Visit to a drive components maker. They sell amplifiers to builders of machine tools and packaging lines, and want the AC servo motor to go with their 200 V set. They run their own lines and will pay for tooling that earns itself back within the year. Plan for 20,000 motors a year at a works cost below 150 euros.

Ratings: 1.5 kW, 7.15 N m continuous at 2000 rpm, 21.5 N m peak, 3000 rpm top speed. No holding brake. The amplifier gives 11 A rms continuously and 45 A at the crest. It needs 10,000 counts a turn over a serial pair fed with 5 V, and the pole position at switch-on.

Existing machines fix the front: flange 130 mm square, four 9 mm holes on a 145 mm circle with bolts entered from the motor side, pilot 110 h7 and 6 mm high. Shaft end 22 h6, tip 55 mm from the face, 8 x 7 key, M6 in the end. Existing cables fix the sockets on top: MS3102 20-4P for power, 20-29P for signals. Apart from the sockets and whatever carries them, the body stays within the flange's square. Nothing may stand more than 200 mm behind the face or 130 mm above the axis. Mass 10 kg at most.

The shaft end carries 490 N radially at its middle and 196 N axially, with 20,000 h of bearing life at 2000 rpm. Fitting a coupling may put on 980 N and 686 N. Cables get snagged: allow 200 N sideways at a socket's rim.

Ambient is 0 to 40 °C with coolant and oil mist, and some motors bolt straight to a splashing gearbox. IP65 with plugs on, the shaft passage excepted. No fan. The frame may reach 95 °C if marked as hot. Insulation to IEC 60034-1.

Two complaints about today's motor: it jerks at crawl speed, and a dead position sensor means stripping it. They want the sensor changed without disturbing the rotor.

**Design reasoning**

**Torque inside 200 mm**

1. *Direct drive with neodymium magnets.* Ferrite is cheaper, but its remanence is about a third, so the 72 mm active length would grow to some 210 mm and break the length limit alone. I use eight poles of N38SH, 3.6 mm thick at the crown, on a 61 mm core. Over the glass-fibre band the rotor is 68.6 mm, which leaves 0.7 mm to the 70 mm bore.

2. *Twelve teeth, one coil on each.* A distributed winding spans a whole pole, 35 mm at the coils' middle radius, and its end turns cross each other. Here each turn goes straight round an 11 mm tooth, which saves copper and heat, and the end caps stand only 11.5 mm high.

3. *Turns from the amplifier's current.* I estimate 1.05 mWb a pole. With 102 turns, four coils in parallel a phase, and winding and stagger factors of 0.866 and 0.966, the constant is 3/√2 × 4 pole pairs × 102 × 0.837 × 0.00105 = 0.76 N m/A rms. So 7.15 N m takes 9.4 A, and 21.5 N m takes 28.3 A rms, or 40 A at the crest. At 3000 rpm the induced line voltage is √3 × 0.76/3 × 314 = 138 V, below the 200 V supply.

4. *Two magnet rows, staggered by 7.5 degrees.* Twelve teeth and eight poles cog every 15 degrees. Half of that between the rows cancels the main part, which is aimed at the crawl complaint. Two equal cores do it, one turned over on the same jig pins.

5. *Separate T-shaped stacks.* A one-piece ring would use about 5,000 of the 14,400 mm² in its square of strip. Separate teeth nest, and their open sides let the coils reach 55% copper. The cost aim decides this. Each tooth has 144 sheets of 0.5 mm M400-50A, interlocked in the die. Tongues and grooves close the ring, and laser spots in sunken seams hold it.

**A steel stator in an aluminium frame at 95 °C**

6. *Extruded housing.* A die casting 112 mm long would need draft and heavy boring. A 6063 extrusion carries its fins for nothing. Its corners are cut back to 41.5 mm from the axis, so that the bolts at 51.3 mm can be reached from behind.

7. *Shrink fit plus bond.* The stator is 0.09 mm larger than its 120 mm seat. Aluminium outgrows steel by 11.5 × 10⁻⁶ × 120 = 0.0014 mm/K, so the fit alone is gone near 85 °C. A band 0.1 mm deep and 32 mm long therefore holds epoxy, cured at 120 °C. It sets with the housing grown further than it ever is at work, so it stays pressed. Peak torque shears it by 21,500/(60 × π × 120 × 30) = 0.03 MPa. Three 3 mm pins back it up.

**Shaft loads**

8. *6205 in front, 6204 behind, 104.5 mm apart.* The 490 N acts 45.25 mm ahead of the front bearing, which carries 490 × 149.75/104.5 = 702 N; the rear one carries 212 N. The rear one also takes 196 N of thrust and 170 N from the wave washer. Its equivalent load is about 740 N, so its life is (12,800/740)³ million turns, some 43,000 h at 2000 rpm. The front one, at about 730 N, lasts longer.

9. *The rear bearing locates.* A retainer plate clamps its outer ring, with screws reached from behind. The front ring slides, since frame and shaft differ in growth by about 0.09 mm.

10. *C45 shaft, ground.* In service the bending stress at the front bearing is 32 × 22,200/(π × 25³) = 14 MPa, and twice that during fitting. Trebled by the relief grooves, the 14 MPa is still only 42 of the 250 MPa or so that C45 bears in rotation. Peak torque in the keyed end, taken as 18 mm round, gives 19 MPa. The cores are pressed on 0.019 to 0.060 mm tight and need no key: at the loosest, some 30 MPa, they hold 0.1 × 30 × π × 31 × 72 × 15.5 = 326,000 N mm. The key at the shaft's end is only lightly pressed, and without a hub over it could fly out at 3000 rpm, where it pulls with 0.0175 kg × 0.0105 m × 314² = 18 N. An M3 screw, its head sunk in the key, therefore holds it to the shaft and can carry over 1,000 N. At the edge of the screw's hole the 19 MPa may rise fourfold, to 76 MPa, which C45 bears.

**A sensor that comes off whole**

11. *An optical unit with its own bearings.* A disc on the motor shaft with its detector on the frame would need centring under a microscope at every repair: 2500 lines at 14.5 mm radius are only 0.036 mm apart. Instead the disc, detector and boards form a unit on two 6801 bearings. One M4 screw clamps its hub to an 8 mm stub. A sheet spring stops it from turning but lets it follow run-out. Four edges a line give 10,000 counts, and commutation tracks give the pole position.

**Power and signals through a sealed frame**

12. *A pedestal under the power socket.* The socket's shell and solder cups reach 12 mm below its plate. Set straight on the roof, they would run into the stator's space. The die-cast pedestal lifts them clear and holds the leads' slack.

13. *Wiring.* Three 1.5 mm² leads end in a keyed plug on a ring-shaped board, which joins the twelve coils. Earth goes to bare metal on the housing. The five signal leads are looped so that the cover lifts off before they are unplugged.

14. *Sealing.* O-rings on both spigots are squeezed by 21%. Flat NBR gaskets are squeezed by about a quarter, with metal stops that set the gap and carry the screws' load. The oil seal's open side faces the gearbox.

**How it is made**

- Flange, rear bracket, encoder cover and pedestal: A380 die castings, with draft, and stock only on machined faces.
- Housing: sawn, then bored in one chucking, so that its seats share an axis.
- Laminations: progressive die. Retainer, balance rings and encoder spring: stamped.
- Rotor cores: sintered, then bored.
- End caps and emitter holder: moulded in glass-filled PBT. Slot liners, gaskets and labels: die cut.
- Shaft, encoder base and hub: turned from bar.
- Bought: magnets, bearings, seals, sockets, code disc, emitter, connectors, screws.

**Order of assembly and service**

1. Fit caps, pins and liners to each tooth, wind it and fold the liners' flaps.
2. Close the ring, weld the seams, solder on the board and varnish.
3. Press two pins into the housing, spread epoxy on the cold stator, and shrink the housing on at 160 °C. Cure, then press in the third pin.
4. Build and balance the rotor, then add its bearings and the rear bracket.
5. Fit the flange, then guide the rotor in between centres against the magnets' pull. Press in the oil seal.
6. Plug in the phases, then fit the earth terminal, pedestal and power socket.
7. Fit the encoder, turn it to a pole, and close the cover. Screw down the key.

To change the sensor: four cover screws, one plug, two spring screws and the hub screw. The new unit must be set to a pole again.

**Check against the brief**

- Rated torque and power: 9.4 A of 11 A, but 10.4 A if heat costs the magnets a tenth of their flux; not shown until recalculated hot. Copper loss, with 20 m of wire a coil at about 125 °C, is 12 × 2.35² × 1.38 Ω = 91 W, or 112 W at 10.4 A. At 95 °C the frame's 0.12 m² or so sheds only 0.12 × 12 × 55 = 79 W; the buyer must say what the machine draws off through the flange. The frame's 95 °C without a fan is to be tested.
- Peak torque: 40 A of 45 A by calculation, but 44 A with such hot magnets; saturation to be worked out with them, then tested. The socket's 23 A contacts and the phase plug's 20 A ones can carry 28 A rms only briefly, so the amplifier must limit the time.
- 3000 rpm: 138 V of 200 V; torque available there to be tested.
- Counts and pole position: provided. The light gap is 0.45 mm nominal, but I estimate 0.05 to 0.69 mm over all tolerances, so it needs checking on every unit.
- Front interfaces and sockets: met. The M8 bolts need socket heads, 13 mm across, which pass the rear bracket with only 0.8 mm to spare. Contact letters must be checked on the bought inserts.
- Size: met, 175 of 200 mm behind the face, 118 of 130 mm above the axis; apart from the sockets and the pedestal, the body is within 130 mm square.
- Mass: met, 8.5 of 10 kg.
- Shaft loads and bearing life: met by calculation; grease life to be tested. Fitting puts 1,404 N on the front bearing, of a static 7,850 N, and 856 N of thrust on the rear one, of 6,600 N.
- Cable snag: met by calculation. At the taller socket, 200 N × 53.7 mm over a 29.4 mm screw spacing puts 183 N on each of two M3 screws, which bear over 1,000 N. At the other, a rearward pull 84 mm above the axis puts 187 N on each of the cover's two upper M4 screws.
- IP65, the seal against a splashing gearbox, insulation and crawl smoothness: to be tested. The PET liners and PBT caps must first become class F: they are class B at best, which allows a fanless motor's copper 125 °C and so leaves no margin.
- Hot marking: met. A plain yellow triangle wouldn't say what it warns of, so the one on the housing's side has the hot-surface symbol, three waves over a bar, cut through it to the black paint.
- Sensor change: met, the rotor stays in its bearings.
- Cost: not costed, so neither the 150 euros nor the tooling's return within the year is shown; both need quotes. Nested teeth, the extruded housing and sintered cores serve it.

Weak spots still open: the seal runs on an unhardened journal, which will wear sooner; it must be hardened to at least 45 HRC. The stator depends on its bond when hot. Two pins alone would bear the peak's 358 N at 25 MPa, but heat cycles must prove the bond.

design.py (build123d, millimetres) builds the pieces and their assembly, and ends with product, the parts list, where each made piece names the folder of its shop programs. Its other words: bodies: what moves as one, the first standing still; joins: how the copies of a body hold; joints: a tree, each at 0 in the pose drawn; flexible: thin and springy; cables: drawn only; order: each copy with the way it comes from, and how far; show: about six seconds of the product at work; stands: false if it is held, hung or bolted down; mounted: what a wall, door or bench holds; carries: the load of its use; yearly: how many are made in a year; spec: the ratings, loads, sizes and flows of such a product; drives: what moves each axis; tools: tool points with their payload; tolerances: datums, sizes and fits that matter, by piece. Part 1 of 3:

FILE: design.py
"""AC servo motor: 1.5 kW, 200 V, 130 flange, 12 teeth, 8 poles, optical encoder, no brake.

Coaxial pieces are built with +Z toward the rear and +Y up. A name that ends in _AT is a
station: millimetres behind the mounting face.
"""

from functools import cache
from math import cos, radians, sin, tan

from build123d import *


# Castings and mouldings
STOCK = 0.5  # on cast faces that are machined
DRAFT_OUT, DRAFT_IN, DRAFT_DEEP, DRAFT_PLASTIC = 1.5, 2.5, 1, 0.6
LEAD_IN, BREAK, ROOT_R = 0.5, 0.3, 0.4  # chamfers at the mouths of large and small fits, radius at their feet
CLEAR = {2: 2.2, 2.5: 2.9, 3: 3.4, 4: 4.5, 5: 5.5}  # clearance holes by thread
PITCH = {2: 0.4, 2.5: 0.45, 3: 0.5, 4: 0.7, 5: 0.8, 6: 1.0}
GASKET_T, GASKET_GAP, STOP_PLAY = 2, 1.5, 0.4  # free, squeezed between milled faces, and round the metal stops that pass through it

# Front flange: pilot 110 h7, four M8 bolts on a 145 circle
FLANGE, FLANGE_T, FLANGE_CORNERS, FLANGE_BLEND = 130, 12, 165, 6
AXIS_HEIGHT = FLANGE / 2
PILOT_D, PILOT_H = 110, 6
BOLT_CIRCLE, BOLT_HOLE, BOLT_ANGLES = 145, 9, (45, 135, 225, 315)
RECESS_D, HUB_D, HUB_H = 101, 42, 4.5
RIBS, RIB_W, RIB_H, RIB_DRAFT, RIB_BLEND, RIB_EDGE = 4, 9, 3.5, 10, 3, 1
LAND_D, LAND_H = 130, 1  # outside this round land the back stands clear of the housing, but at the screws and corners
TIE_X, TIE_Y, TIE_BORE, TIE_SINK = 30.5, 58.5, 10, 5.5  # the M5 screws that tie the ends to the housing
TIES = [(sx * TIE_X, sy * TIE_Y) for sy in (1, -1) for sx in (1, -1)]
FLANGE_WEB, FLANGE_SKIRT, FRONT_BOSS_D, FRONT_BOSS_AT = 4, 2.2, 59, 23
POCKET_FROM_D, BOLT_BOSS_D, TIE_BOSS_D, DOWEL_BOSS_D = 120.5, 16.5, 13, 7  # pockets in its back
SEAL_BORE, SEAL_D, SEAL_W, SEAL_PRESS, SEAL_AT, SEAL_LIP_D = 24, 35, 7, 0.2, -4, 30  # oil seal DIN 3760
SPIGOT_L, SPIGOT_WALL, SPIGOT_PLAY = 5, 3.5, 0.06
CORD, GROOVE_W, GROOVE_DEPTH, GROOVE_FROM = 1.5, 2.2, 1.15, 1.2  # O-rings squeezed by 21%
FRONT_ORING, REAR_ORING = 115, 117
FRONT_DOWEL, REAR_DOWEL, DOWEL_D, DOWEL_L, DOWEL_IN = (22, -60), (-22, -60), 3, 10, 6
DOWEL_PRESS, DOWEL_PILOT, DOWEL_DRILL, DOWEL_SLIP, DOWEL_SLIP_DEPTH = 2.98, 2.8, 7.5, 3.1, 4.5

# Housing
HOUSING, HOUSING_L, NOTCH, NOTCH_FLAT = 129, 112, 41.5, 8
HOUSING_AT = FLANGE_T
FIN_GAPS = [(16.5, 19, 2), (21, 25, 3.5), (27, 31.5, 6.5), (33.5, 38.5, 10)]  # from, to, depth
FLUTE, PROFILE_R = 1, 0.4  # width and depth of the fine grooves; corner radius
LEDGE_FLUTES = [52 + 2 * k for k in range(6)]
WALL_FLUTES = [51 + 3 * k for k in range(4)]
TOP_FLUTES = [33 + 3 * k for k in range(3)]
RAW_BORE, FRONT_BORE, STATOR_BORE = 117, 118, 120
GLUE_AT, GLUE_L, GLUE_DEPTH, GLUE_RAMP = 39, 32, 0.1, 2  # a band of the stator's seat, ahead of the roof's holes, holds its epoxy
TIE_THREAD, TIE_DRILL = 14, 17  # depths
WINDOW_AT, WINDOW_L, WINDOW_W = 115, 20, 8  # way for the phase plug
ROOF_SKIM, ROOF_SEAT_W, ROOF_SEAT_AT, ROOF_SEAT_R = 0.2, 45, 68.5, 5  # the pedestal's milled seat, which runs out at the rear
ROOF_Y = HOUSING / 2 - ROOF_SKIM
PEG_HOLE_DEPTH = 3.5
EARTH_XY, EARTH_WASHER_T = (9, 2.5), 0.5  # from the power receptacle's axis; behind the stack, so the screw can't bottom
TERMINAL_T, TERMINAL_NECK, TERMINAL_BARREL, TERMINAL_RISE = 0.8, 6, 5, 45  # the earth lead's ring terminal

# Rear bracket
BRACKET_AT, BRACKET_T = HOUSING_AT + HOUSING_L, 6
BRACKET_NOTCH, BRACKET_COVE, BRACKET_CORNER = 42, 14, 3
BRACKET_WEB, BRACKET_SINK, BRACKET_EYE, REAR_BOSS_D = 3.5, 2.5, 40, 55
RETAINER_R, RETAINER_ANGLES, LOBE_D, RETAINER_SINK_D, RETAINER_SINK = 28.5, (90, 210, 330), 9.5, 8, 2
COVER_SCREW_R, COVER_SCREW_ANGLES, COVER_BOSS_D, COVER_BOSS_H = 43.5, (45, 135, 225, 315), 9.5, 7
COVER_THREAD, COVER_DRILL = 7.3, 8.8  # the holes are blind
RIM_D, RIM_WALL, RIM_H = 70.2, 2, 3.5  # pilots the cover
POST_R, POST_ANGLES, POST_D, POST_H = 31, (0, 180), 7, 4  # carry the encoder

# Receptacles: MIL-DTL-5015 box mount, shell 20, thread 1 1/4-18 UNEF
POWER_AT, POWER_TOP, SIGNAL_AT, SIGNAL_TOP = 100, 118, 155, 84
PLATE, PLATE_T, PLATE_R, PLATE_PITCH, PLATE_HOLE = 38.1, 2.7, 4, 29.4, 3.2
PLATE_HOLES = [(sx * PLATE_PITCH / 2, sy * PLATE_PITCH / 2) for sy in (1, -1) for sx in (1, -1)]
BARREL_D, BARREL_H, BARREL_BORE, BARREL_PITCH, BARREL_TURNS = 31.75, 19, 27, 25.4 / 18, 10
SHELL_D, SHELL_L, SHELL_HOLE, INSERT_H, PIN_H, CUP_L = 28, 8, 29, 7, 18.5, 4
POWER_PIN_D, POWER_PIN_PITCH, SIGNAL_PIN_D = 2.4, 9, 1.6  # contact sizes 12 and 16
SIGNAL_RINGS = [(9.5, 11), (5, 5), (0, 1)]  # radius and count
PAD_GASKET, PAD_GASKET_T, PAD_GAP = 39, 1.5, 1.15  # across, free and squeezed
PAD_STOP_D = 6.5  # bare metal stops round the screws carry their load and earth the shell
TOOTHED_D, TOOTHED_T, PEDESTAL_SCREW_L = 6, 0.8, 40  # the pedestal's screws grip 4.5 of thread and end 1.2 clear of the stator
STAND = PAD_GAP + PLATE_T + BARREL_H  # from a pad to its receptacle's top

# Pedestal
PEDESTAL_Y = ROOF_Y + GASKET_GAP
PEDESTAL_H = POWER_TOP - STAND - PEDESTAL_Y
PEDESTAL_W, PEDESTAL_NOSE, PEDESTAL_TAIL, PEDESTAL_KNEE, PEDESTAL_R = 41, 8.5, 2.5, 6.5, 1.5
PEDESTAL_WALL, PEDESTAL_ROOF = 3, 4
PEGS, PEG_RIB_D = [(-17.5, 4), (17.5, -4)], 5.5  # dowels that locate it
COLUMN_D, COLUMN_CORE = 9, 4.3  # round the screws; cored from the foot and from the top, then drilled
GASKET_LIP = 1  # its gasket stands out all round
EARTH_OPENING = 9.5  # in that gasket

# Encoder cover
END_AT = 175
COVER_AT = BRACKET_AT + BRACKET_T + GASKET_GAP
COVER_L = END_AT - COVER_AT
PAD_W, PAD_Y = 41.5, SIGNAL_TOP - STAND
COVER_D, COVER_WALL, COVER_END, COVER_EDGE, PAD_ROOF, PAD_R = 77, 3.2, 3, 1.5, 3.5, 2.5
LUG_D, LUG_T, COVER_STOP_D = 11, 4.5, 7  # each lug seats on a stop
PAD_HOLLOW_W = 19  # the pad is cast low between the stops

# Labels: length along the motor, width, station of the middle
LABEL_T, LABEL_DROP = 0.1, 1
RATING_PLATE, CAUTION_LABEL, HEAT_LABEL = (50, 36, 42), (36, 12, 71.5), (15, 12.5, 40.5)
HEAT_SYMBOL = (0.8, 1.9, 3.6, -2.6, 7)  # stroke; the waves' pitch, height and foot; the bar's length

# Bearings ISO 15: bore, inner ring's outside, outside, width
FRONT_BEARING, REAR_BEARING, SMALL_BEARING = (25, 33.6, 52, 15), (20, 28.6, 47, 14), (12, 14.9, 21, 5)
FRONT_BEARING_AT, REAR_BEARING_AT = 7, 112
JOURNAL_PRESS, SEAT_PLAY = 0.01, 0.02  # k5 and H7
FRONT_SEAT_BAND, REAR_SEAT_BAND = 0.03, 0.025  # H7 on the bearings' outside
FRONT_WAVE, SMALL_WAVE = (42, 51, 0.5, 4), (17.5, 20.5, 0.25, 3)  # wave washers: bore, outside, thickness, waves
WAVE_ROOM, SMALL_WAVE_ROOM, WAVE_PRESS, SPACER_D = 2, 1.5, 0.3, 14.5
RETAINER_BORE, RETAINER_D, RETAINER_T = 41, 58, 4
REAR_BOSS_AT = REAR_BEARING_AT + 0.3  # short of the bearing, so that the retainer bears on the outer ring alone
CLIP_GROOVE, CLIP_SLOT, CLIP_T, CLIP_D = 19, 1.3, 1.2, 26  # circlip DIN 471

# Stator
TEETH, SHEET, SHEETS, STACK_AT = 12, 0.5, 144, 27
STACK_L, TOOTH_ANGLE = SHEETS * SHEET, 360 / TEETH
STATOR_D, GAP_D = STATOR_BORE + 0.09, 70  # shrunk in at 160 C, and bonded in the housing's glue band
# Three pins through the housing, under the pedestal, back that joint up: two clock the stator by the groove of a seam, and one stands behind it
STATOR_PIN_L, STATOR_PIN_IN, STATOR_END_PLAY = 6, 1.3, 0.3
STATOR_PINS = [(0, -22), (0, -6), (-5, STACK_AT + STACK_L + STATOR_END_PLAY + DOWEL_D / 2 - POWER_AT)]  # from the power receptacle's axis
TOOTH_W, TOOTH_FROM, YOKE_FROM, TIP_W, TIP_BACK = 11, 37, 51.5, 15.6, 35.3
TONGUE_AT_R, TONGUE_R, TONGUE_PLAY, SHEET_R = 56, 1, 0.05, 0.3
SEAM_W, SEAM_DEPTH, WELD_SPOTS = DOWEL_SLIP, 1.5, 5  # a groove along each seam keeps its laser spots under the fit
INTERLOCKS, INTERLOCK_W, INTERLOCK_H = [(44, 0), (55, 0)], 3, 0.25  # square half-sheared lugs, each in the pit of the next sheet
PILOTS, PILOT_HOLE, CAP_PEG_D, CAP_PEG_L = [(55.5, 5), (55.5, -5)], 2, 1.9, 3  # pilot the strip, then take the insulators' pegs
CREEPAGE = 2.6  # from live metal to earth and between phases
FILM, FILM_LIP, FLAP_FROM, FLAP_PLAY, FLAP_OVER, FLAP_STEP = 0.25, 0.8, 36.2, 0.05, 8, 1.5  # slot liner
BRIDGE_H, BRIDGE_R, CAP_FOOT = CREEPAGE + 0.9, 0.9, (6, 16, 1.5)  # the insulator's bridge; its foot on the yoke: depth, width, height
INNER_CHEEK, OUTER_CHEEK = (1, 12.6, 7.5), (1.5, 26, 11.5)  # depth, width, height
PIN_BLOCK, BOARD_POST, WIRE_SLOT = (3.6, 12, 7.5), (3.2, 4.4, OUTER_CHEEK[2]), 3.6  # on the outer cheek
TAIL_R, TAIL_PITCH, TAIL_PIN_D, TAIL_PIN_L, TAIL_PIN_IN, TAIL_PRESS, TAIL_HOLE = 53.3, 8, 1.2, 11, 4.2, 0.06, 1.5  # terminal pins
BOARD_PEG_R, BOARD_PEG_D, BOARD_PEG_L, BOARD_PEG_HOLE = 53.1, 2, 3.5, 2.3  # the pegs enter the board before the pins
COIL_FROM, COIL_PLAY, COIL_GAP, WIRE_D, WRAP_H = 37.6, 0.1, 1.2, 0.67, 2
BOARD_T, RING_BOARD_D, RING_BOARD_BORE = 1.6, 112, 76
RING_BOARD_AT = STACK_AT + STACK_L + OUTER_CHEEK[2]
PHASE_Y, PHASE_PITCH, PHASE_PIN, PHASE_HOLE, LEAD_D = 42, 6, 1.1, 1.8, 2.4  # pins of the phase socket
PHASE_SOCKET, PHASE_SOCKET_FROM = (18.6, 12, 7), -3.5  # width, length, height; its back from its pins
PHASE_PLUG, PHASE_PLUG_IN, PHASE_KEY, PHASE_PLAY = (17, 22, 5.6), 7, 1.5, 0.1
PHASE_PLUG_FROM = PHASE_SOCKET_FROM + PHASE_SOCKET[1] - PHASE_PLUG_IN

# Rotor
POLES, STAGGER, CORE_D, CORE_L = 8, 7.5, 61, STACK_L / 2
CORE_BORE, CORE_PRESS, CORE_RIB_W, CORE_RIB_H = 31, 0.06, 1.5, 0.8  # H7/s6 at its tightest; this fit alone carries the torque
JIG_HOLE_R, JIG_HOLE_D = 23, 5  # pins of the press clock the two cores
MAGNET_T, MAGNET_EDGE, MAGNET_SPAN, BAND_T = 3.6, 1.2, 41.5, 0.2  # 0.18 free to each rib
MAGNET_END_PLAY = 0.2  # to each end of its core
BALANCE_D, BALANCE_T, BALANCE_HOLES, BALANCE_HOLE_R, BALANCE_HOLE_D = 65, 3, 12, 25, 5
BALANCE_BORE = CORE_BORE - 0.02  # tighter than the cores, since brass grows more when hot

# Shaft: end 22 h6, key section 8 x 7 DIN 6885
TIP_AT, SHAFT_D, SHOULDER_AT = -55, 22, -6.5
KEY_W, KEY_H, KEY_L, KEY_R, KEYWAY_L, KEYWAY_DEPTH, KEY_PRESS = 8, 7, 41, 0.3, 45, 4, 0.01  # keyway P9
KEY_ANGLE = 60  # below the level, on the far side
KEY_SCREW_X, KEY_SINK_D, KEY_SINK, KEY_THREAD = 10, 6, 2.7, (3, 5, 7)  # the key's screw stands behind its middle, clear of the tip's thread
TIP_THREAD, STUB_THREAD = (6, 14, 18), (4, 10, 13)  # size, thread's depth, drill's depth
CENTRE_RIM = 1  # the 60 degree centres are so much wider than the threads
COLLAR_D, COLLAR_L, NECK_D, STUB_D, STUB_FROM_AT, STUB_TO_AT = 35, 4, 26, 8, 130, 144
RELIEF_W, RELIEF_DEPTH, STUB_PLAY = 2, 0.25, 0.02
COLLAR_AT = STACK_AT + STACK_L + BALANCE_T
CLIP_AT = REAR_BEARING_AT + REAR_BEARING[3]
# Each step from the tip: diameter and the station where it ends
STEPS = [(SHAFT_D, SHOULDER_AT), (SEAL_BORE, FRONT_BEARING_AT - 1), (FRONT_BEARING[0] + JOURNAL_PRESS, FRONT_BEARING_AT + FRONT_BEARING[3]),
         (CORE_BORE + CORE_PRESS, COLLAR_AT), (COLLAR_D, COLLAR_AT + COLLAR_L), (NECK_D, REAR_BEARING_AT),
         (REAR_BEARING[0] + JOURNAL_PRESS, STUB_FROM_AT), (STUB_D - STUB_PLAY, STUB_TO_AT)]

# Encoder
SPRING_AT, SPRING_T, SPRING_H, SPRING_BEND = BRACKET_AT + BRACKET_T + POST_H, 0.3, 4.5, 1.2
SPRING_W, SPRING_OPENING, SPRING_R = 48, 40, 12  # its frame
WING_W, WING_LEG, TAB_W, TAB_LEG, TAB_END = 18, 26, 10, 18, 11.3  # the legs' distance from the axis
WING_SET, WING_PAD_W, WING_CORNER = 10, 6, 4  # degrees each way by which the encoder is turned to a pole; the wings' feet
BASE_AT = SPRING_AT + SPRING_T
BEARING_PITCH = SMALL_BEARING[3] + SMALL_WAVE_ROOM
BEARINGS_L = BEARING_PITCH + SMALL_BEARING[3]
BASE_D, BASE_L, BASE_PLATE, BASE_BOSS_D, BASE_EYE, BASE_SEAT = 49, 13.5, 4, 34, 18.5, 12
FOOT_R, FOOT_ANGLES, FOOT_THREAD, FOOT_DRILL = 13.8, (90, 270), 6.5, 8
HUB_AT = BASE_AT + BASE_SEAT - BEARINGS_L
HUB_L, HUB_NECK_D, HUB_RIM_D, HUB_RIM_T, HUB_WEB, HUB_SINK_D = 19.5, 14, 17, 1.2, 4, 8
HOLDER_AT = BASE_AT + BASE_L
DETECTOR_T, DETECTOR_D, DETECTOR_W, DETECTOR_FROM = 1, 48, 25, 9.3
CHIP_H, LIGHT_GAP = 0.9, 0.45  # the gap takes up the chip's solder and the scatter of chip, board, base and hub
DISC_AT = HOLDER_AT + DETECTOR_T + CHIP_H + LIGHT_GAP
DISC_D, DISC_T, DISC_PLAY, TRACK_R = 36, 1, 0.02, 14.5  # the play is room to centre its track
HOLDER_H, HOLDER_WALL, HOLDER_SKIRT, HOLDER_PLAY = 11, 1.5, 1.5, 0.2
PILLAR_R, PILLAR_ANGLES, PILLAR_D = 22, (90, 210, 330), 5.6
SEAT_D, SEAT_H, SEAT_SINK, SEAT_PLATE_W = 8.2, 5.5, 1.2, 17  # the emitter's seat
EMITTER_D, EMITTER_RIM_D, EMITTER_RIM_T, EMITTER_CAN_H, EMITTER_H = 4.7, 5.4, 0.4, 4.3, 5.5  # TO-46 can with a lens
EMITTER_LEGS, EMITTER_HOLE = 2.54, 0.7
DETECTOR_SCREWS = [(9.2, -18.6), (-9.2, -18.6)]
LINK_R, LINK_PINS, LINK_PITCH, LINK_PIN, LINK_SEAT, LINK_HOLE = 21, 9, 1.27, 0.4, 0.36, 0.65
LINK_NETS = ("+5V", "DRIVE", "A", "B", "Z", "HW", "HV", "HU", "GND")  # the emitter's current; quadrature, index and commutation signals
MAIN_BOARD_AT, MAIN_BOARD_D, MAIN_BOARD_EYE, SMALL_HOLE = HOLDER_AT + HOLDER_H, 52, 10, 2.7
SOCKET_X, SOCKET_Y, SOCKET_PINS, SOCKET_PITCH, SOCKET_HOLE, SIGNAL_LEAD_D = -11, 9, 5, 2, 0.75, 1.2  # JST PH
LOOP_AT, LOOP_Y, LOOP_R, LOOP_STEP, LOOP_SKEW = 135, 30.5, 5, 5, 25  # slack in the signal leads; it steps aside at each quarter turn

ON_FLOOR = (Align.CENTER, Align.CENTER, Align.MIN)
OVER = Rot(180, 0, 0)


def polar(r, angle):
    return r * cos(radians(angle)), r * sin(radians(angle))


def around(r, angles):
    return [polar(r, a) for a in angles]


def row(count, pitch, x, y):
    return [(x + (k - (count - 1) / 2) * pitch, y) for k in range(count)]


def lean(depth, draft):
    return depth * tan(radians(draft))


def rounded_corner(before, corner, after):
    """Start, middle and end of the arc that rounds a corner; the corner itself if it is sharp."""
    c = Vector(corner[:2])
    if len(corner) == 2:
        return [c]
    u, v = (Vector(before[:2]) - c).normalized(), (Vector(after[:2]) - c).normalized()
    half, r = radians(u.get_angle(v) / 2), corner[2]
    return [c + u * (r / tan(half)), c + (u + v).normalized() * (r / sin(half) - r), c + v * (r / tan(half))]


def outline(points, plane=Plane.XY):
    """A closed outline; a third number rounds that corner."""
    corners = [rounded_corner(points[k - 1], p, points[(k + 1) % len(points)]) for k, p in enumerate(points)]
    edges = []
    for last, corner in zip(corners[-1:] + corners, corners):
        edges += [Edge.make_line(last[-1], corner[0]), *([Edge.make_three_point_arc(*corner)] if len(corner) > 1 else [])]
    with BuildSketch(plane) as sketch:
        make_face(edges)
    return sketch.sketch


def section(*points):
    """Half a section (radius, z) to revolve about Z."""
    return outline(points, Plane.XZ)


def folded(path, t, r, plane=Plane.XY):
    """The section of a bent sheet: path is one face, the other lies t to its left, and r is the bends' inside radius."""
    ways = [(Vector(b) - Vector(a)).normalized() for a, b in zip(path, path[1:])]
    near, far = [], []
    for p, u, v in zip(path, ways[:1] + ways, ways + ways[-1:]):
        q = Vector(p) + (u + v).rotate(Axis.Z, 90) * (t / (1 + u.dot(v)))
        radii = ([], []) if u == v else ([r + t], [r]) if u.cross(v).Z > 0 else ([r], [r + t])
        near.append((*p, *radii[0]))
        far.append((q.X, q.Y, *radii[1]))
    return outline(near + far[::-1], plane)


def cones(places, d, z0, z1, draft):
    """Drafted bosses or core pins: d across at z0, narrower toward z1."""
    tip = d / 2 - lean(abs(z1 - z0), draft)
    with BuildPart() as pin:
        revolve(section((0, z0), (d / 2, z0), (tip, z1), (0, z1)), Axis.Z)
    return [Pos(x, y) * pin.part for x, y in places]


def drilled(d, depth, thread=None, thread_depth=0):
    """A blind hole down from z = 0 with the drill's point; a thread stands at its major diameter."""
    mouth = [(thread / 2, 0), (thread / 2, -thread_depth), (d / 2, -thread_depth)] if thread else [(d / 2, 0)]
    with BuildPart() as hole:
        revolve(section((0, 0), *mouth, (d / 2, -depth), (0, -depth - lean(d / 2, 20))), Axis.Z)
    return hole.part


def tapped(size, thread_depth, depth):
    return drilled(size - PITCH[size], depth, size, thread_depth)


def facing(places, d, height):
    """What the mill takes off a gasket face at z = 0: all above it but the stops."""
    with BuildPart() as waste:
        Box(2 * FLANGE, 2 * FLANGE, height + 3, align=ON_FLOOR)
        with Locations(*places):
            Cylinder(d / 2, height, align=ON_FLOOR, mode=Mode.SUBTRACT)
    return waste.part


def spigot_turning(d, face, way):
    """What the lathe takes off round a spigot that stands on z = face and points along way."""
    r, z = (d - SPIGOT_PLAY) / 2, lambda h: face + way * h
    return section((FLANGE, z(0)), (r, z(0), ROOT_R), (r, z(GROOVE_FROM)), (r - GROOVE_DEPTH, z(GROOVE_FROM)),
                   (r - GROOVE_DEPTH, z(GROOVE_FROM + GROOVE_W)), (r, z(GROOVE_FROM + GROOVE_W)),
                   (r, z(SPIGOT_L - LEAD_IN)), (r - LEAD_IN, z(SPIGOT_L)), (FLANGE, z(SPIGOT_L)))


# ---------------------------------------------------------------- frame

def flange_outline(inset=0, plane=Plane.XY):
    with BuildSketch(plane) as sketch:
        Rectangle(FLANGE - 2 * inset, FLANGE - 2 * inset)
        Circle(FLANGE_CORNERS / 2 - inset, mode=Mode.INTERSECT)
        fillet(sketch.vertices(), FLANGE_BLEND - inset)
    return sketch.sketch


def flange_pockets():
    """Core out the back of the flange between its skirt, the spigot and the bosses; their corners have a radius of 1."""
    with BuildSketch() as shrunk:
        add(flange_outline(FLANGE_SKIRT + 1))
        for places, d in (([(0, 0)], POCKET_FROM_D), (around(BOLT_CIRCLE / 2, BOLT_ANGLES), BOLT_BOSS_D), (TIES, TIE_BOSS_D), ([FRONT_DOWEL], DOWEL_BOSS_D)):
            with Locations(*places):
                Circle(d / 2 + 1, mode=Mode.SUBTRACT)
    with BuildPart() as pockets:
        for face in shrunk.faces():
            extrude(Pos(Z=FLANGE_T + STOCK) * Face(face.outer_wire().offset_2d(1)), amount=FLANGE_T + STOCK - FLANGE_WEB, dir=(0, 0, -1), taper=DRAFT_IN)
        fillet(pockets.edges().group_by(Axis.Z)[0], 0.5)
    return pockets.part


def flange_reliefs():
    """Shallow steps in the back, outside the round land: between the tie screws' bosses, and along the fins."""
    top, depth = Plane.XY.offset(FLANGE_T + STOCK), LAND_H + STOCK
    with BuildPart() as reliefs:
        for size in ((2 * TIE_X - TIE_BOSS_D - 1, 2 * FLANGE), (2 * FLANGE, 2 * FIN_GAPS[-1][1])):
            with BuildSketch(top):
                Rectangle(*size)
            extrude(amount=-depth, taper=RIB_DRAFT)
        add(cones([(0, 0)], LAND_D + lean(depth, RIB_DRAFT), FLANGE_T - LAND_H, FLANGE_T + STOCK, RIB_DRAFT), mode=Mode.SUBTRACT)
    return reliefs.part


def recess_bays():
    """The floor of the recess between the hub, the rim and the ribs, which blend into both."""
    with BuildPart() as bays:
        with BuildSketch(Plane.XY.offset(-RIB_H)) as sketch:
            Circle(RECESS_D / 2 - lean(PILOT_H - RIB_H, RIB_DRAFT) - RIB_EDGE)
            Circle(HUB_D / 2 + lean(HUB_H - RIB_H, RIB_DRAFT) + RIB_EDGE, mode=Mode.SUBTRACT)
            with PolarLocations(RECESS_D / 4, RIBS, 180 / RIBS):
                Rectangle(RECESS_D / 2, RIB_W, mode=Mode.SUBTRACT)
            fillet(sketch.vertices(), RIB_BLEND)
        extrude(amount=RIB_H, dir=(0, 0, 1), taper=RIB_DRAFT)
        fillet(bays.edges().group_by(Axis.Z)[-1], 1.5)
    return bays.part


@cache
def flange_casting():
    pilot, spigot, seat = PILOT_D / 2 + STOCK, FRONT_BORE / 2 + STOCK, FRONT_BEARING[2] / 2 - STOCK / 2
    end, room, boss = FLANGE_T + SPIGOT_L, FRONT_BORE / 2 - SPIGOT_WALL, FRONT_BOSS_D / 2
    seal_floor, seat_floor = SEAL_AT + SEAL_W - STOCK, FRONT_BEARING_AT - WAVE_ROOM + STOCK
    with BuildPart() as cast:
        extrude(flange_outline(plane=Plane.XY.offset(-STOCK)), amount=FLANGE_T + 2 * STOCK, taper=DRAFT_OUT)
        add([flange_pockets(), flange_reliefs()], mode=Mode.SUBTRACT)
        revolve(section((0, -PILOT_H), (pilot, -PILOT_H), (pilot + lean(PILOT_H, DRAFT_IN), 0), (0, 0)), Axis.Z)
        revolve(section((0, FLANGE_T), (spigot + lean(SPIGOT_L, DRAFT_IN), FLANGE_T), (spigot, end), (0, end)), Axis.Z)
        # Room for the coil ends, and the bearing boss
        revolve(section((0, end), (room, end), (room - lean(end - FLANGE_WEB, DRAFT_IN), FLANGE_WEB, 2), (0, FLANGE_WEB)), Axis.Z, mode=Mode.SUBTRACT)
        root = boss + lean(FRONT_BOSS_AT - FLANGE_WEB, DRAFT_IN)
        revolve(section((0, FLANGE_WEB), (root + 3, FLANGE_WEB), (root, FLANGE_WEB, 2), (boss, FRONT_BOSS_AT, 1), (0, FRONT_BOSS_AT)), Axis.Z)
        # Recess round the seal hub, and its ribs
        rim, hub = RECESS_D / 2 - lean(PILOT_H - RIB_H, RIB_DRAFT), HUB_D / 2 + lean(HUB_H - RIB_H, RIB_DRAFT)
        revolve(section((0, -PILOT_H), (RECESS_D / 2, -PILOT_H), (rim, -RIB_H), (hub, -RIB_H), (HUB_D / 2, -HUB_H, 0.8), (0, -HUB_H)), Axis.Z, mode=Mode.SUBTRACT)
        add(recess_bays(), mode=Mode.SUBTRACT)
        ribs = cast.faces().filter_by_position(Axis.Z, -RIB_H - 0.1, -RIB_H + 0.1).sort_by(SortBy.AREA)[-1]
        fillet([edge for wire in ribs.inner_wires() if len(wire.edges()) > 1 for edge in wire.edges()], RIB_EDGE)
        # Cored bores and holes
        add(cones([(0, 0)], SEAL_D - STOCK, -HUB_H, seal_floor, 2 * DRAFT_IN), mode=Mode.SUBTRACT)
        add(cones([(0, 0)], SEAL_LIP_D - STOCK, seat_floor, seal_floor, 2 * DRAFT_IN), mode=Mode.SUBTRACT)
        add(cones([(0, 0)], 2 * seat, FRONT_BOSS_AT, seat_floor, DRAFT_IN), mode=Mode.SUBTRACT)
        add(cones(around(BOLT_CIRCLE / 2, BOLT_ANGLES), BOLT_HOLE - STOCK, FLANGE_T + STOCK, -STOCK, DRAFT_IN), mode=Mode.SUBTRACT)
        add(cones(TIES, TIE_BORE - STOCK, -STOCK, TIE_SINK - STOCK, 2 * DRAFT_IN), mode=Mode.SUBTRACT)
        add(cones(TIES, CLEAR[5] - STOCK, FLANGE_T + STOCK, TIE_SINK - STOCK, 1.5 * DRAFT_IN), mode=Mode.SUBTRACT)
    return cast.part


def make_front_flange():
    pilot, seal, lip, seat = PILOT_D / 2, SEAL_D / 2, SEAL_LIP_D / 2, (FRONT_BEARING[2] + SEAT_PLAY) / 2
    seal_floor, seat_floor = SEAL_AT + SEAL_W, FRONT_BEARING_AT - WAVE_ROOM
    with BuildPart() as flange:
        add(flange_casting())
        revolve(section((FLANGE, 0), (pilot, 0, ROOT_R), (pilot, LEAD_IN - PILOT_H), (pilot - LEAD_IN, -PILOT_H), (FLANGE, -PILOT_H)), Axis.Z, mode=Mode.SUBTRACT)
        revolve(spigot_turning(FRONT_BORE, FLANGE_T, 1), Axis.Z, mode=Mode.SUBTRACT)
        revolve(section((0, -HUB_H), (seal + LEAD_IN, -HUB_H), (seal, LEAD_IN - HUB_H), (seal, seal_floor, ROOT_R), (lip, seal_floor), (lip, seat_floor),
                        (seat, seat_floor, ROOT_R), (seat, FRONT_BOSS_AT - LEAD_IN), (seat + LEAD_IN, FRONT_BOSS_AT), (0, FRONT_BOSS_AT)), Axis.Z, mode=Mode.SUBTRACT)
        with Locations(*around(BOLT_CIRCLE / 2, BOLT_ANGLES)):
            Hole(BOLT_HOLE / 2)
        with Locations(*TIES):
            Hole(CLEAR[5] / 2)
            Cylinder(TIE_BORE / 2, TIE_SINK, align=ON_FLOOR, mode=Mode.SUBTRACT)
        with Locations((*FRONT_DOWEL, FLANGE_T)):
            add(drilled(DOWEL_SLIP, DOWEL_SLIP_DEPTH), mode=Mode.SUBTRACT)
    return flange.part


def housing_corners():
    """The corners of the extruded section, anticlockwise."""
    half, f = HOUSING / 2, FLUTE / 2
    quarter = [p for a, b, depth in FIN_GAPS for p in ((half, a), (half - depth, a), (half - depth, b), (half, b))]
    quarter += [(half, NOTCH)]
    quarter += [p for x in LEDGE_FLUTES[::-1] for p in ((x + f, NOTCH), (x + f, NOTCH - FLUTE), (x - f, NOTCH - FLUTE), (x - f, NOTCH))]
    quarter += [(NOTCH + NOTCH_FLAT, NOTCH), (NOTCH, NOTCH + NOTCH_FLAT)]
    quarter += [p for y in WALL_FLUTES for p in ((NOTCH, y - f), (NOTCH - FLUTE, y - f), (NOTCH - FLUTE, y + f), (NOTCH, y + f))]
    quarter += [(NOTCH, half)]
    quarter += [p for x in TOP_FLUTES[::-1] for p in ((x + f, half), (x + f, half - FLUTE), (x - f, half - FLUTE), (x - f, half))]
    upper = quarter + [(-x, y) for x, y in quarter[::-1]]
    return upper + [(-x, -y) for x, y in upper]


def glue_band(run_out=0):
    """(radius, z) of the shallow band between the two lands of the stator's seat; run_out carries its ramps on into the bore."""
    r, start, end = STATOR_BORE / 2, GLUE_AT - HOUSING_AT, GLUE_AT + GLUE_L - HOUSING_AT
    mouth = r - run_out * GLUE_DEPTH / GLUE_RAMP
    return [(mouth, start - run_out), (r + GLUE_DEPTH, start + GLUE_RAMP), (r + GLUE_DEPTH, end - GLUE_RAMP), (mouth, end + run_out)]


def make_housing():
    front, rear, shoulder = FRONT_BORE / 2, STATOR_BORE / 2, STACK_AT - HOUSING_AT
    ends = [Plane.XY.rotated((0, 180, 0)), Plane.XY.offset(HOUSING_L)]  # both are drilled alike
    roof = Plane((0, ROOF_Y, POWER_AT - HOUSING_AT), x_dir=(-1, 0, 0), z_dir=(0, 1, 0))
    with BuildPart() as housing:
        extrude(outline([(x, y, PROFILE_R) for x, y in housing_corners()]), amount=HOUSING_L)
        revolve(section((0, 0), (front + LEAD_IN, 0), (front, 2 * LEAD_IN), (front, shoulder), (rear + RELIEF_DEPTH, shoulder),
                        (rear + RELIEF_DEPTH, shoulder + RELIEF_W), (rear, shoulder + RELIEF_W), *glue_band(),
                        (rear, HOUSING_L - 2 * LEAD_IN), (rear + LEAD_IN, HOUSING_L), (0, HOUSING_L)), Axis.Z, mode=Mode.SUBTRACT)
        with Locations(*ends):
            with Locations(*TIES):
                add(tapped(5, TIE_THREAD, TIE_DRILL), mode=Mode.SUBTRACT)
            with Locations(REAR_DOWEL):
                add(drilled(DOWEL_PILOT, DOWEL_DRILL, DOWEL_PRESS, DOWEL_IN), mode=Mode.SUBTRACT)
        with BuildSketch(roof), Locations((0, ROOF_SEAT_AT - POWER_AT)):
            RectangleRounded(ROOF_SEAT_W, HOUSING_L, ROOF_SEAT_R, align=(Align.CENTER, Align.MIN))
        extrude(amount=ROOF_SKIM, mode=Mode.SUBTRACT)
        with BuildSketch(roof):
            with Locations(*STATOR_PINS):
                Circle(DOWEL_PRESS / 2)
            with Locations((0, WINDOW_AT - POWER_AT)):
                SlotOverall(WINDOW_L, WINDOW_W)
            with Locations(*PLATE_HOLES):
                Circle(3 / 2)
            with Locations(EARTH_XY):
                Circle(4 / 2)
        extrude(amount=-10, mode=Mode.SUBTRACT)
        with Locations(roof), Locations(*PEGS):
            add(drilled(DOWEL_SLIP, PEG_HOLE_DEPTH), mode=Mode.SUBTRACT)
    return housing.part


@cache
def bracket_casting():
    half, spigot, room, floor = FLANGE / 2, STATOR_BORE / 2 + STOCK, STATOR_BORE / 2 - SPIGOT_WALL, BRACKET_T - BRACKET_WEB
    boss_end, seat_floor = REAR_BOSS_AT - BRACKET_AT - STOCK, CLIP_AT - BRACKET_AT - STOCK
    quarter = [(half, BRACKET_NOTCH, BRACKET_CORNER), (BRACKET_NOTCH, BRACKET_NOTCH, BRACKET_COVE), (BRACKET_NOTCH, half, BRACKET_CORNER)]
    upper = quarter + [(-y, x, r) for x, y, r in quarter]
    with BuildPart() as cast:
        extrude(outline(upper + [(-x, -y, r) for x, y, r in upper], Plane.XY.offset(-STOCK)), amount=BRACKET_T + 2 * STOCK, taper=DRAFT_OUT)
        fillet(cast.edges().group_by(Axis.Z)[-1], 0.8 + STOCK)
        revolve(section((0, -SPIGOT_L), (spigot, -SPIGOT_L), (spigot + lean(SPIGOT_L, DRAFT_IN), 0), (0, 0)), Axis.Z)
        revolve(section((0, -SPIGOT_L), (room, -SPIGOT_L), (room - lean(SPIGOT_L + floor, 1.5 * DRAFT_IN), floor, 2), (0, floor)), Axis.Z, mode=Mode.SUBTRACT)
        # Bearing boss with lobes for the retainer's screws; bosses for the cover's screws
        flare = 2 * lean(floor - boss_end, DRAFT_IN)
        add(cones([(0, 0)], REAR_BOSS_D + flare, floor, boss_end, DRAFT_IN))
        add(cones(around(RETAINER_R, RETAINER_ANGLES), LOBE_D + flare, floor, boss_end, DRAFT_IN))
        add(cones(around(COVER_SCREW_R, COVER_SCREW_ANGLES), COVER_BOSS_D, floor, floor - COVER_BOSS_H, 2 * DRAFT_IN))
        fillet([e for e in cast.edges().filter_by_position(Axis.Z, floor, floor) if e.radius < room / 1.5], 1)
        # Rim for the cover, with stock on the face outside it, and posts for the encoder
        rim, taper = RIM_D / 2, lean(RIM_H, 2 * DRAFT_IN)
        add(cones([(0, 0)], RIM_D - RIM_WALL, BRACKET_T, BRACKET_T + STOCK, 0), mode=Mode.SUBTRACT)
        revolve(section((rim, BRACKET_T), (rim, BRACKET_T + STOCK), (rim - taper, BRACKET_T + RIM_H, 0.5), (rim - RIM_WALL, BRACKET_T + RIM_H), (rim - RIM_WALL - taper, BRACKET_T)), Axis.Z)
        add(cones(around(POST_R, POST_ANGLES), POST_D, BRACKET_T, BRACKET_T + POST_H, 2 * DRAFT_IN))
        # Cored bores and holes
        add(cones([(0, 0)], REAR_BEARING[2] - STOCK, boss_end, seat_floor, DRAFT_IN), mode=Mode.SUBTRACT)
        add(cones([(0, 0)], BRACKET_EYE, seat_floor, BRACKET_T, 2 * DRAFT_IN), mode=Mode.SUBTRACT)
        add(cones(around(RETAINER_R, RETAINER_ANGLES), CLEAR[4] + flare, boss_end, BRACKET_T - RETAINER_SINK, 0.9 * DRAFT_IN), mode=Mode.SUBTRACT)
        add(cones(around(RETAINER_R, RETAINER_ANGLES), RETAINER_SINK_D, BRACKET_T, BRACKET_T - RETAINER_SINK, 3 * DRAFT_IN), mode=Mode.SUBTRACT)
        add(cones(TIES, TIE_BORE, BRACKET_T + STOCK, BRACKET_T - BRACKET_SINK, 2.5 * DRAFT_IN), mode=Mode.SUBTRACT)
    return cast.part


def make_rear_bracket():
    seat, boss_end, seat_floor = (REAR_BEARING[2] + SEAT_PLAY) / 2, REAR_BOSS_AT - BRACKET_AT, CLIP_AT - BRACKET_AT
    with BuildPart() as bracket:
        add(bracket_casting())
        revolve(spigot_turning(STATOR_BORE, 0, -1), Axis.Z, mode=Mode.SUBTRACT)
        revolve(section((0, boss_end - 1), (FLANGE, boss_end - 1), (FLANGE, boss_end), (seat + LEAD_IN, boss_end), (seat, boss_end + LEAD_IN),
                        (seat, seat_floor, ROOT_R), (0, seat_floor)), Axis.Z, mode=Mode.SUBTRACT)
        revolve(section((RIM_D / 2, BRACKET_T), (FLANGE, BRACKET_T), (FLANGE, BRACKET_T + RIM_H), (RIM_D / 2, BRACKET_T + RIM_H)), Axis.Z, mode=Mode.SUBTRACT)
        for places, d in ((TIES, CLEAR[5]), ([REAR_DOWEL], DOWEL_SLIP), (around(POST_R, POST_ANGLES), 3)):
            with Locations(*places):
                Hole(d / 2)
        with Locations(*[(*p, BRACKET_T) for p in around(COVER_SCREW_R, COVER_SCREW_ANGLES)]):
            add(tapped(4, COVER_THREAD, COVER_DRILL), mode=Mode.SUBTRACT)
    return bracket.part


def keyhole(d, width, top, plane=Plane.XY):
    """The cover's section: a round cup with the receptacle's pad on top."""
    with BuildSketch(plane) as sketch:
        Circle(d / 2)
        with Locations((0, top / 2)):
            RectangleRounded(width, top, PAD_R)
        fillet([v for v in sketch.vertices() if PAD_R < v.Y < top - 2 * PAD_R], 3)
    return sketch.sketch


def cover_lugs(plane=Plane.XY):
    with BuildSketch(plane) as sketch:
        with PolarLocations(COVER_SCREW_R - LUG_D / 2, len(COVER_SCREW_ANGLES), COVER_SCREW_ANGLES[0]):
            SlotCenterToCenter(LUG_D, LUG_D)
    return sketch.sketch


def cover_room(start=-STOCK):
    with BuildPart() as room:
        mouth = keyhole(COVER_D - 2 * COVER_WALL, PAD_W - 2 * COVER_WALL + 1, PAD_Y - PAD_ROOF, Plane.XY.offset(start))
        extrude(mouth, amount=COVER_L - COVER_END - start, taper=DRAFT_OUT)
        fillet(room.edges().group_by(Axis.Z)[-1], 1)
    return room.part


@cache
def cover_casting():
    length, mouth, low = COVER_L + STOCK, Plane.XY.offset(-STOCK), PAD_Y + STOCK / 2
    top = low + lean(length, DRAFT_DEEP)
    with BuildPart() as cast:
        extrude(keyhole(COVER_D, PAD_W, top + PAD_GAP, mouth), amount=length, taper=DRAFT_DEEP)
        fillet(cast.edges().group_by(Axis.Z)[-1], COVER_EDGE)
        across = Plane((0, top, -STOCK), x_dir=(1, 0, 0), z_dir=(0, low - top, length))
        half = PAD_HOLLOW_W / 2
        extrude(outline([(1 - half, 0), (half - 1, 0), (half + 1, 2 * PAD_GAP), (-half - 1, 2 * PAD_GAP)], across), amount=2 * length, dir=across.z_dir, both=True, mode=Mode.SUBTRACT)
        extrude(cover_lugs(mouth), amount=LUG_T + STOCK, taper=DRAFT_IN)
        add(cones(around(COVER_SCREW_R, COVER_SCREW_ANGLES), COVER_STOP_D, -STOCK, -STOCK - GASKET_GAP, 2 * DRAFT_IN))
        add(cover_room(), mode=Mode.SUBTRACT)
    return cast.part


def make_encoder_cover():
    pad = Plane((0, PAD_Y, SIGNAL_AT - COVER_AT), x_dir=(-1, 0, 0), z_dir=(0, 1, 0))
    with BuildPart() as cover:
        add(cover_casting())
        add(OVER * facing(around(COVER_SCREW_R, COVER_SCREW_ANGLES), COVER_STOP_D, GASKET_GAP), mode=Mode.SUBTRACT)
        add(pad * facing(PLATE_HOLES, PAD_STOP_D, PAD_GAP), mode=Mode.SUBTRACT)
        with Locations(*around(COVER_SCREW_R, COVER_SCREW_ANGLES)):
            Hole(CLEAR[4] / 2)
        with BuildSketch(pad.offset(PAD_GAP)):
            Circle(SHELL_HOLE / 2)
            with Locations(*PLATE_HOLES):
                Circle(3 / 2)
        extrude(amount=-2 * PAD_ROOF - PAD_GAP, mode=Mode.SUBTRACT)
    return cover.part


def pedestal_body(wall, height, draft):
    """The pedestal's outside, or with a wall its room; the nose points to -Y."""
    with BuildPart() as body:
        for z in (-STOCK, PEDESTAL_KNEE, height):
            width = PEDESTAL_W - 2 * wall - 2 * lean(z, draft)
            nose = PEDESTAL_NOSE * min(1, (PEDESTAL_H + STOCK - z) / (PEDESTAL_H + STOCK - PEDESTAL_KNEE))
            with BuildSketch(Plane.XY.offset(z)), Locations((0, (PEDESTAL_TAIL - nose) / 2)):
                RectangleRounded(width, width + nose + PEDESTAL_TAIL, PEDESTAL_R)
        loft(ruled=True)
    return body.part


@cache
def pedestal_casting():
    top, ceiling, draft = PEDESTAL_H + STOCK, PEDESTAL_H - PEDESTAL_ROOF, DRAFT_OUT + 0.3
    flare, out = 2 * lean(ceiling, draft), COLUMN_D / 2
    with BuildPart() as room:
        add(pedestal_body(PEDESTAL_WALL, ceiling, draft))
        add(cones(PEGS, PEG_RIB_D + flare, ceiling, -STOCK, draft), mode=Mode.SUBTRACT)
        # Columns for the screws: the rear ones fill their corners, the front ones stand on the side walls
        with BuildSketch(Plane.XY.offset(ceiling)):
            for side in (1, -1):
                with Locations((side * (PLATE_PITCH / 2 + out), PLATE_PITCH / 2 + out)):
                    RectangleRounded(2 * COLUMN_D + flare, 2 * COLUMN_D + flare, out + flare / 2)
                with Locations((side * (PLATE_PITCH / 2 + out), -PLATE_PITCH / 2)):
                    SlotCenterToCenter(COLUMN_D, COLUMN_D + flare)
        extrude(amount=-ceiling - STOCK, taper=draft, mode=Mode.SUBTRACT)
        fillet(room.edges().group_by(Axis.Z)[-1], 0.8)
    with BuildPart() as cast:
        add(pedestal_body(0, top, DRAFT_DEEP))
        add(room.part, mode=Mode.SUBTRACT)
        for face, end in ((-STOCK, -STOCK - GASKET_GAP), (top, top + PAD_GAP)):
            add(cones(PLATE_HOLES, PAD_STOP_D, face, end, 2 * DRAFT_IN))
            add(cones(PLATE_HOLES, COLUMN_CORE, end, PEDESTAL_H / 2, DRAFT_IN), mode=Mode.SUBTRACT)
        add(cones([(0, 0)], SHELL_HOLE + 2 * lean(top - ceiling, 2 * DRAFT_IN), top, ceiling, 2 * DRAFT_IN), mode=Mode.SUBTRACT)
    return cast.part


def make_pedestal():
    with BuildPart() as pedestal:
        add(pedestal_casting())
        add(OVER * facing(PLATE_HOLES, PAD_STOP_D, GASKET_GAP), mode=Mode.SUBTRACT)
        add(Pos(Z=PEDESTAL_H) * facing(PLATE_HOLES, PAD_STOP_D, PAD_GAP), mode=Mode.SUBTRACT)
        with Locations(*PLATE_HOLES):
            Hole(CLEAR[3] / 2)
        with Locations(*[Pos(*p) * OVER for p in PEGS]):
            add(drilled(DOWEL_PILOT, DOWEL_DRILL, DOWEL_PRESS, DOWEL_IN), mode=Mode.SUBTRACT)
    return pedestal.part


def make_pad_gasket():
    with BuildPart() as gasket:
        with BuildSketch():
            RectangleRounded(PAD_GASKET, PAD_GASKET, PLATE_R / 2)
            Circle(SHELL_HOLE / 2, mode=Mode.SUBTRACT)
            with Locations(*PLATE_HOLES):
                Circle((PAD_STOP_D + STOP_PLAY) / 2, mode=Mode.SUBTRACT)
        extrude(amount=PAD_GASKET_T)
    return gasket.part


def make_pedestal_gasket():
    """Open over the earth terminal, the stator's pins and the phase plug."""
    width, room = PEDESTAL_W + 2 * GASKET_LIP, PEDESTAL_W - 2 * PEDESTAL_WALL
    with BuildPart() as gasket:
        with BuildSketch():
            with Locations((0, (PEDESTAL_TAIL - PEDESTAL_NOSE) / 2)):
                RectangleRounded(width, width + PEDESTAL_NOSE + PEDESTAL_TAIL, PEDESTAL_R)
                RectangleRounded(PLATE_PITCH - COLUMN_D, room + PEDESTAL_NOSE + PEDESTAL_TAIL, 1.5, mode=Mode.SUBTRACT)
            with Locations(EARTH_XY):
                Circle(EARTH_OPENING / 2, mode=Mode.SUBTRACT)
            for places, d in ((PLATE_HOLES, PAD_STOP_D + STOP_PLAY), (PEGS, DOWEL_SLIP)):
                with Locations(*places):
                    Circle(d / 2, mode=Mode.SUBTRACT)
        extrude(amount=GASKET_T)
    return gasket.part


def make_cover_gasket():
    with BuildPart() as gasket:
        with BuildSketch():
            add(keyhole(COVER_D + 1, PAD_W + 1, PAD_Y))
            add(cover_lugs())
            add(keyhole(COVER_D - 2 * COVER_WALL, PAD_W - 2 * COVER_WALL + 1, PAD_Y - PAD_ROOF), mode=Mode.SUBTRACT)
            with Locations(*around(COVER_SCREW_R, COVER_SCREW_ANGLES)):
                Circle((COVER_STOP_D + STOP_PLAY) / 2, mode=Mode.SUBTRACT)
        extrude(amount=GASKET_T)
    return gasket.part


def label(length, width):
    with BuildPart() as film:
        with BuildSketch():
            RectangleRounded(length, width, 0.8)
        extrude(amount=LABEL_T)
    return film.part


def make_rating_plate():
    return label(*RATING_PLATE[:2])


def make_caution_label():
    return label(*CAUTION_LABEL[:2])


def make_heat_label():
    """The hot-surface symbol, three waves over a bar, is cut through to the housing's black paint."""
    length, height = HEAT_LABEL[:2]
    stroke, pitch, rise, foot, bar = HEAT_SYMBOL
    wave = [(stroke / 2 * sin(radians(30 * k)), foot + k * rise / 12) for k in range(13)]
    cuts = [[(x + u - stroke / 2, v) for u, v in wave] + [(x + u + stroke / 2, v) for u, v in wave[::-1]] for x in (-pitch, 0, pitch)]
    cuts += [[(-bar / 2, foot - 2 * stroke), (bar / 2, foot - 2 * stroke), (bar / 2, foot - stroke), (-bar / 2, foot - stroke)]]
    with BuildPart() as film:
        extrude(outline([(-length / 2, -height / 2, 0.5), (length / 2, -height / 2, 0.5), (0, height / 2, 0.5)]), amount=LABEL_T)
        for cut in cuts:
            extrude(outline(cut), amount=2 * LABEL_T, both=True, mode=Mode.SUBTRACT)
    return film.part


# ---------------------------------------------------------------- stator

def make_lamination():
    """One T-shaped sheet; its tooth lies along +X."""
    seam, outer = TOOTH_ANGLE / 2, STATOR_D / 2
    with BuildPart() as sheet:
        with BuildSketch() as sketch:
            side = [(GAP_D / 2 - 2, TIP_W / 2), (TIP_BACK, TIP_W / 2), (TOOTH_FROM, TOOTH_W / 2), (YOKE_FROM, TOOTH_W / 2),
                    (YOKE_FROM, lean(YOKE_FROM, seam)), (outer + 1, lean(outer + 1, seam))]
            add(outline([(x, -y) for x, y in side] + side[::-1]))
            Circle(outer, mode=Mode.INTERSECT)
            Circle(GAP_D / 2, mode=Mode.SUBTRACT)
            with PolarLocations(outer, 2, -seam, 2 * TOOTH_ANGLE):
                Rectangle(2 * SEAM_DEPTH, SEAM_W, mode=Mode.SUBTRACT)
            fillet([v for v in sketch.vertices() if abs(v.Y) > 1], SHEET_R)
            with Locations(polar(TONGUE_AT_R, seam)):
                Circle(TONGUE_R)
            with Locations(polar(TONGUE_AT_R, -seam)):
                Circle(TONGUE_R + TONGUE_PLAY, mode=Mode.SUBTRACT)
            with Locations(*PILOTS):
                Circle(PILOT_HOLE / 2, mode=Mode.SUBTRACT)
        extrude(amount=SHEET)
        with Locations(*INTERLOCKS):
            Box(INTERLOCK_W, INTERLOCK_W, SHEET + INTERLOCK_H, align=ON_FLOOR)
            Box(INTERLOCK_W, INTERLOCK_W, INTERLOCK_H, align=ON_FLOOR, mode=Mode.SUBTRACT)
    return sheet.part


def liner_path():
    """The slot liner's outer face: along the back of the tip, the flank and the yoke, then folded down the middle of the slot."""
    root, back = Vector(TOOTH_FROM, TOOTH_W / 2), Vector(TIP_BACK, TIP_W / 2)
    lip = back + (back - root).normalized() * FILM_LIP
    flap = [(x, lean(x, TOOTH_ANGLE / 2) - FLAP_PLAY) for x in (YOKE_FROM, FLAP_FROM)]
    return [(lip.X, lip.Y), (root.X, root.Y), (YOKE_FROM, TOOTH_W / 2), *flap]

def make_slot_liner():
    """One film wraps a whole coil side and overhangs the stack; its longer flap parts the phases as far as the end turns."""
    path = liner_path()
    with BuildPart() as film:
        extrude(folded(path, FILM, FILM), amount=STACK_L / 2 + CREEPAGE, both=True)
        extrude(folded([(YOKE_FROM, TOOTH_W / 2 + FLAP_STEP), *path[-2:]], FILM, FILM), amount=STACK_L / 2 + FLAP_OVER, both=True)
    return film.part


def pin_places():
    return [(TAIL_R, side * TAIL_PITCH / 2) for side in (1, -1)]


def make_insulator():
    """An end cap: it is pegged to the end of the stack at z = 0, between the overhanging slot liners."""
    flank, top = TOOTH_W / 2, TOOTH_W / 2 - lean(BRIDGE_H, DRAFT_PLASTIC)
    depth, width, height = INNER_CHEEK
    with BuildPart() as cap:
        bridge = [(-flank, 0), (flank, 0), (top, BRIDGE_H, BRIDGE_R), (-top, BRIDGE_H, BRIDGE_R)]
        extrude(outline(bridge, Plane.YZ.offset(TOOTH_FROM - 0.5)), amount=YOKE_FROM - TOOTH_FROM + 1, dir=(1, 0, 0))
        side = [(TIP_BACK, width / 2), (TIP_BACK + depth, width / 2), (TOOTH_FROM, flank - 0.1)]
        extrude(outline([(x, -y) for x, y in side] + side[::-1]), amount=height, dir=(0, 0, 1), taper=DRAFT_PLASTIC)
        for depth, width, height in (CAP_FOOT, OUTER_CHEEK, PIN_BLOCK, BOARD_POST):
            with BuildSketch(), Locations((YOKE_FROM + depth / 2, 0)):
                Rectangle(depth, width)
            extrude(amount=height, taper=DRAFT_PLASTIC)
        # Slots lead the wire to the terminal pins
        with BuildSketch(Plane.XY.offset(PIN_BLOCK[2])), Locations(*pin_places()):
            Rectangle(2 * PIN_BLOCK[0], WIRE_SLOT)
        extrude(amount=OUTER_CHEEK[2], taper=-DRAFT_PLASTIC, mode=Mode.SUBTRACT)
        add(cones(pin_places(), TAIL_PIN_D - TAIL_PRESS, PIN_BLOCK[2], PIN_BLOCK[2] - TAIL_PIN_IN, 0), mode=Mode.SUBTRACT)
        for places, d, root, tip in (([(BOARD_PEG_R, 0)], BOARD_PEG_D, OUTER_CHEEK[2], OUTER_CHEEK[2] + BOARD_PEG_L), (PILOTS, CAP_PEG_D, 0, -CAP_PEG_L)):
            add(cones(places, d, root, tip, DRAFT_PLASTIC))
            chamfer(cap.edges().filter_by_position(Axis.Z, tip, tip), BREAK)
        with BuildSketch(), Locations(*INTERLOCKS):
            RectangleRounded(INTERLOCK_W + 2 * BREAK, INTERLOCK_W + 2 * BREAK, BREAK)
        extrude(amount=2 * INTERLOCK_H, taper=RIB_DRAFT, mode=Mode.SUBTRACT)
    return cap.part


def make_coil():
    """102 turns about the middle of the stack; each end is wrapped round a terminal pin."""
    far, flank = YOKE_FROM - FILM - COIL_PLAY, TOOTH_W / 2 + FILM + COIL_PLAY
    length, corner, wrap = STACK_L + 2 * BRIDGE_H, BRIDGE_R + COIL_PLAY, STACK_L / 2 + PIN_BLOCK[2] + WIRE_D
    with BuildPart() as coil:
        for x in (COIL_FROM, far):
            build = lean(x, TOOTH_ANGLE / 2) - COIL_GAP - flank
            with BuildSketch(Plane.YZ.offset(x)):
                RectangleRounded(2 * (flank + build), length + 2 * build, build + corner)
        loft(ruled=True)
        with BuildSketch(Plane.YZ.offset(COIL_FROM)):
            RectangleRounded(2 * flank, length, corner)
        extrude(amount=far - COIL_FROM, mode=Mode.SUBTRACT)
        with Locations(*[(x, y, wrap) for x, y in pin_places()]):
            Cylinder(TAIL_PIN_D / 2 + WIRE_D, WRAP_H, align=ON_FLOOR)
            Box(TAIL_R - far + 1, WIRE_D, WIRE_D, align=(Align.MAX, Align.CENTER, Align.MIN))
            Cylinder(TAIL_PIN_D / 2 + 0.02, WRAP_H, align=ON_FLOOR, mode=Mode.SUBTRACT)
    return coil.part


def tooth_angle(k):
    return (k + 0.5) * TOOTH_ANGLE


def tail_places(k):
    """Where the pins of coil k, its start and its finish, meet the connection board."""
    return [tuple(Vector(p).rotate(Axis.Z, tooth_angle(k)))[:2] for p in pin_places()]


def board_pegs():
    return around(BOARD_PEG_R, [tooth_angle(k) for k in range(TEETH)])


def make_connection_board():
    with BuildPart() as board:
        with BuildSketch():
            Circle(RING_BOARD_D / 2)
            Circle(RING_BOARD_BORE / 2, mode=Mode.SUBTRACT)
            for places, d in (([p for k in range(TEETH) for p in tail_places(k)], TAIL_HOLE), (board_pegs(), BOARD_PEG_HOLE), (row(3, PHASE_PITCH, 0, PHASE_Y), PHASE_HOLE)):
                with Locations(*places):
                    Circle(d / 2, mode=Mode.SUBTRACT)
        extrude(amount=BOARD_T)
    return board.part


# ---------------------------------------------------------------- rotor

def shaft_profile(more=0):
    """(radius, station) from tip to stub, without the grooves; more: grinding stock on the seats."""
    points, start = [], TIP_AT
    for k, (d, end) in enumerate(STEPS):
        r = d / 2 + (0 if d in (COLLAR_D, NECK_D) else more)
        rises, falls = k == 0 or STEPS[k - 1][0] < d, k == len(STEPS) - 1 or STEPS[k + 1][0] < d
        edge = LEAD_IN if k else 2 * LEAD_IN
        if rises and k and r - points[-1][0] < 2 * edge:
            points += [(r, start + r - points[-1][0])]
        else:
            points += [(r - edge, start), (r, start + edge)] if rises else [(r, start)]
        points += [(r, end - LEAD_IN), (r - LEAD_IN, end)] if falls else [(r, end)]
        start = end
    return points


def shaft_grooves():
    """(diameter, from, to): reliefs at the ground shoulders, and the circlip's groove."""
    front = [(d - 2 * RELIEF_DEPTH, end - RELIEF_W, end) for d, end in (STEPS[0], STEPS[2], STEPS[3])]
    rear = [(d - 2 * RELIEF_DEPTH, start, start + RELIEF_W) for (_, start), (d, _) in (STEPS[5:7], STEPS[6:8])]
    return front + rear + [(CLIP_GROOVE, CLIP_AT, CLIP_AT + CLIP_SLOT)]


def make_shaft():
    floor = SHAFT_D / 2 - KEYWAY_DEPTH
    with BuildPart() as shaft:
        revolve(section((0, TIP_AT), *shaft_profile(), (0, STUB_TO_AT)), Axis.Z)
        for d, start, end in shaft_grooves():
            revolve(section((d / 2, start), (COLLAR_D, start), (COLLAR_D, end), (d / 2, end)), Axis.Z, mode=Mode.SUBTRACT)
        with BuildSketch(Plane.YZ.offset(-floor)), Locations((0, TIP_AT)):
            SlotOverall(2 * KEYWAY_L, KEY_W - KEY_PRESS, rotation=90)
        extrude(amount=-KEY_H, mode=Mode.SUBTRACT)
        with Locations(Location((-floor, 0, TIP_AT + KEY_L / 2 + KEY_SCREW_X), (0, -90, 0))):
            add(tapped(*KEY_THREAD), mode=Mode.SUBTRACT)
        for end, thread in ((Location((0, 0, TIP_AT), (180, 0, 0)), TIP_THREAD), (Location((0, 0, STUB_TO_AT)), STUB_THREAD)):
            with Locations(end):
                add(tapped(*thread), mode=Mode.SUBTRACT)
                CounterSinkHole(1, (thread[0] + CENTRE_RIM) / 2, thread[1], 60)
    return shaft.part


def make_key():
    with BuildPart() as key:
        with BuildSketch(Plane.YZ.offset(-KEY_L / 2)), Locations((0, KEY_H / 2)):
            RectangleRounded(KEY_W, KEY_H, KEY_R)
        extrude(amount=KEY_L)
        Hole(3 / 2)  # M3, to jack it out
        with Locations((KEY_SCREW_X, 0, KEY_H - KEY_SINK)):
            Hole(CLEAR[3] / 2)
            Cylinder(KEY_SINK_D / 2, KEY_SINK, align=ON_FLOOR, mode=Mode.SUBTRACT)
    return key.part
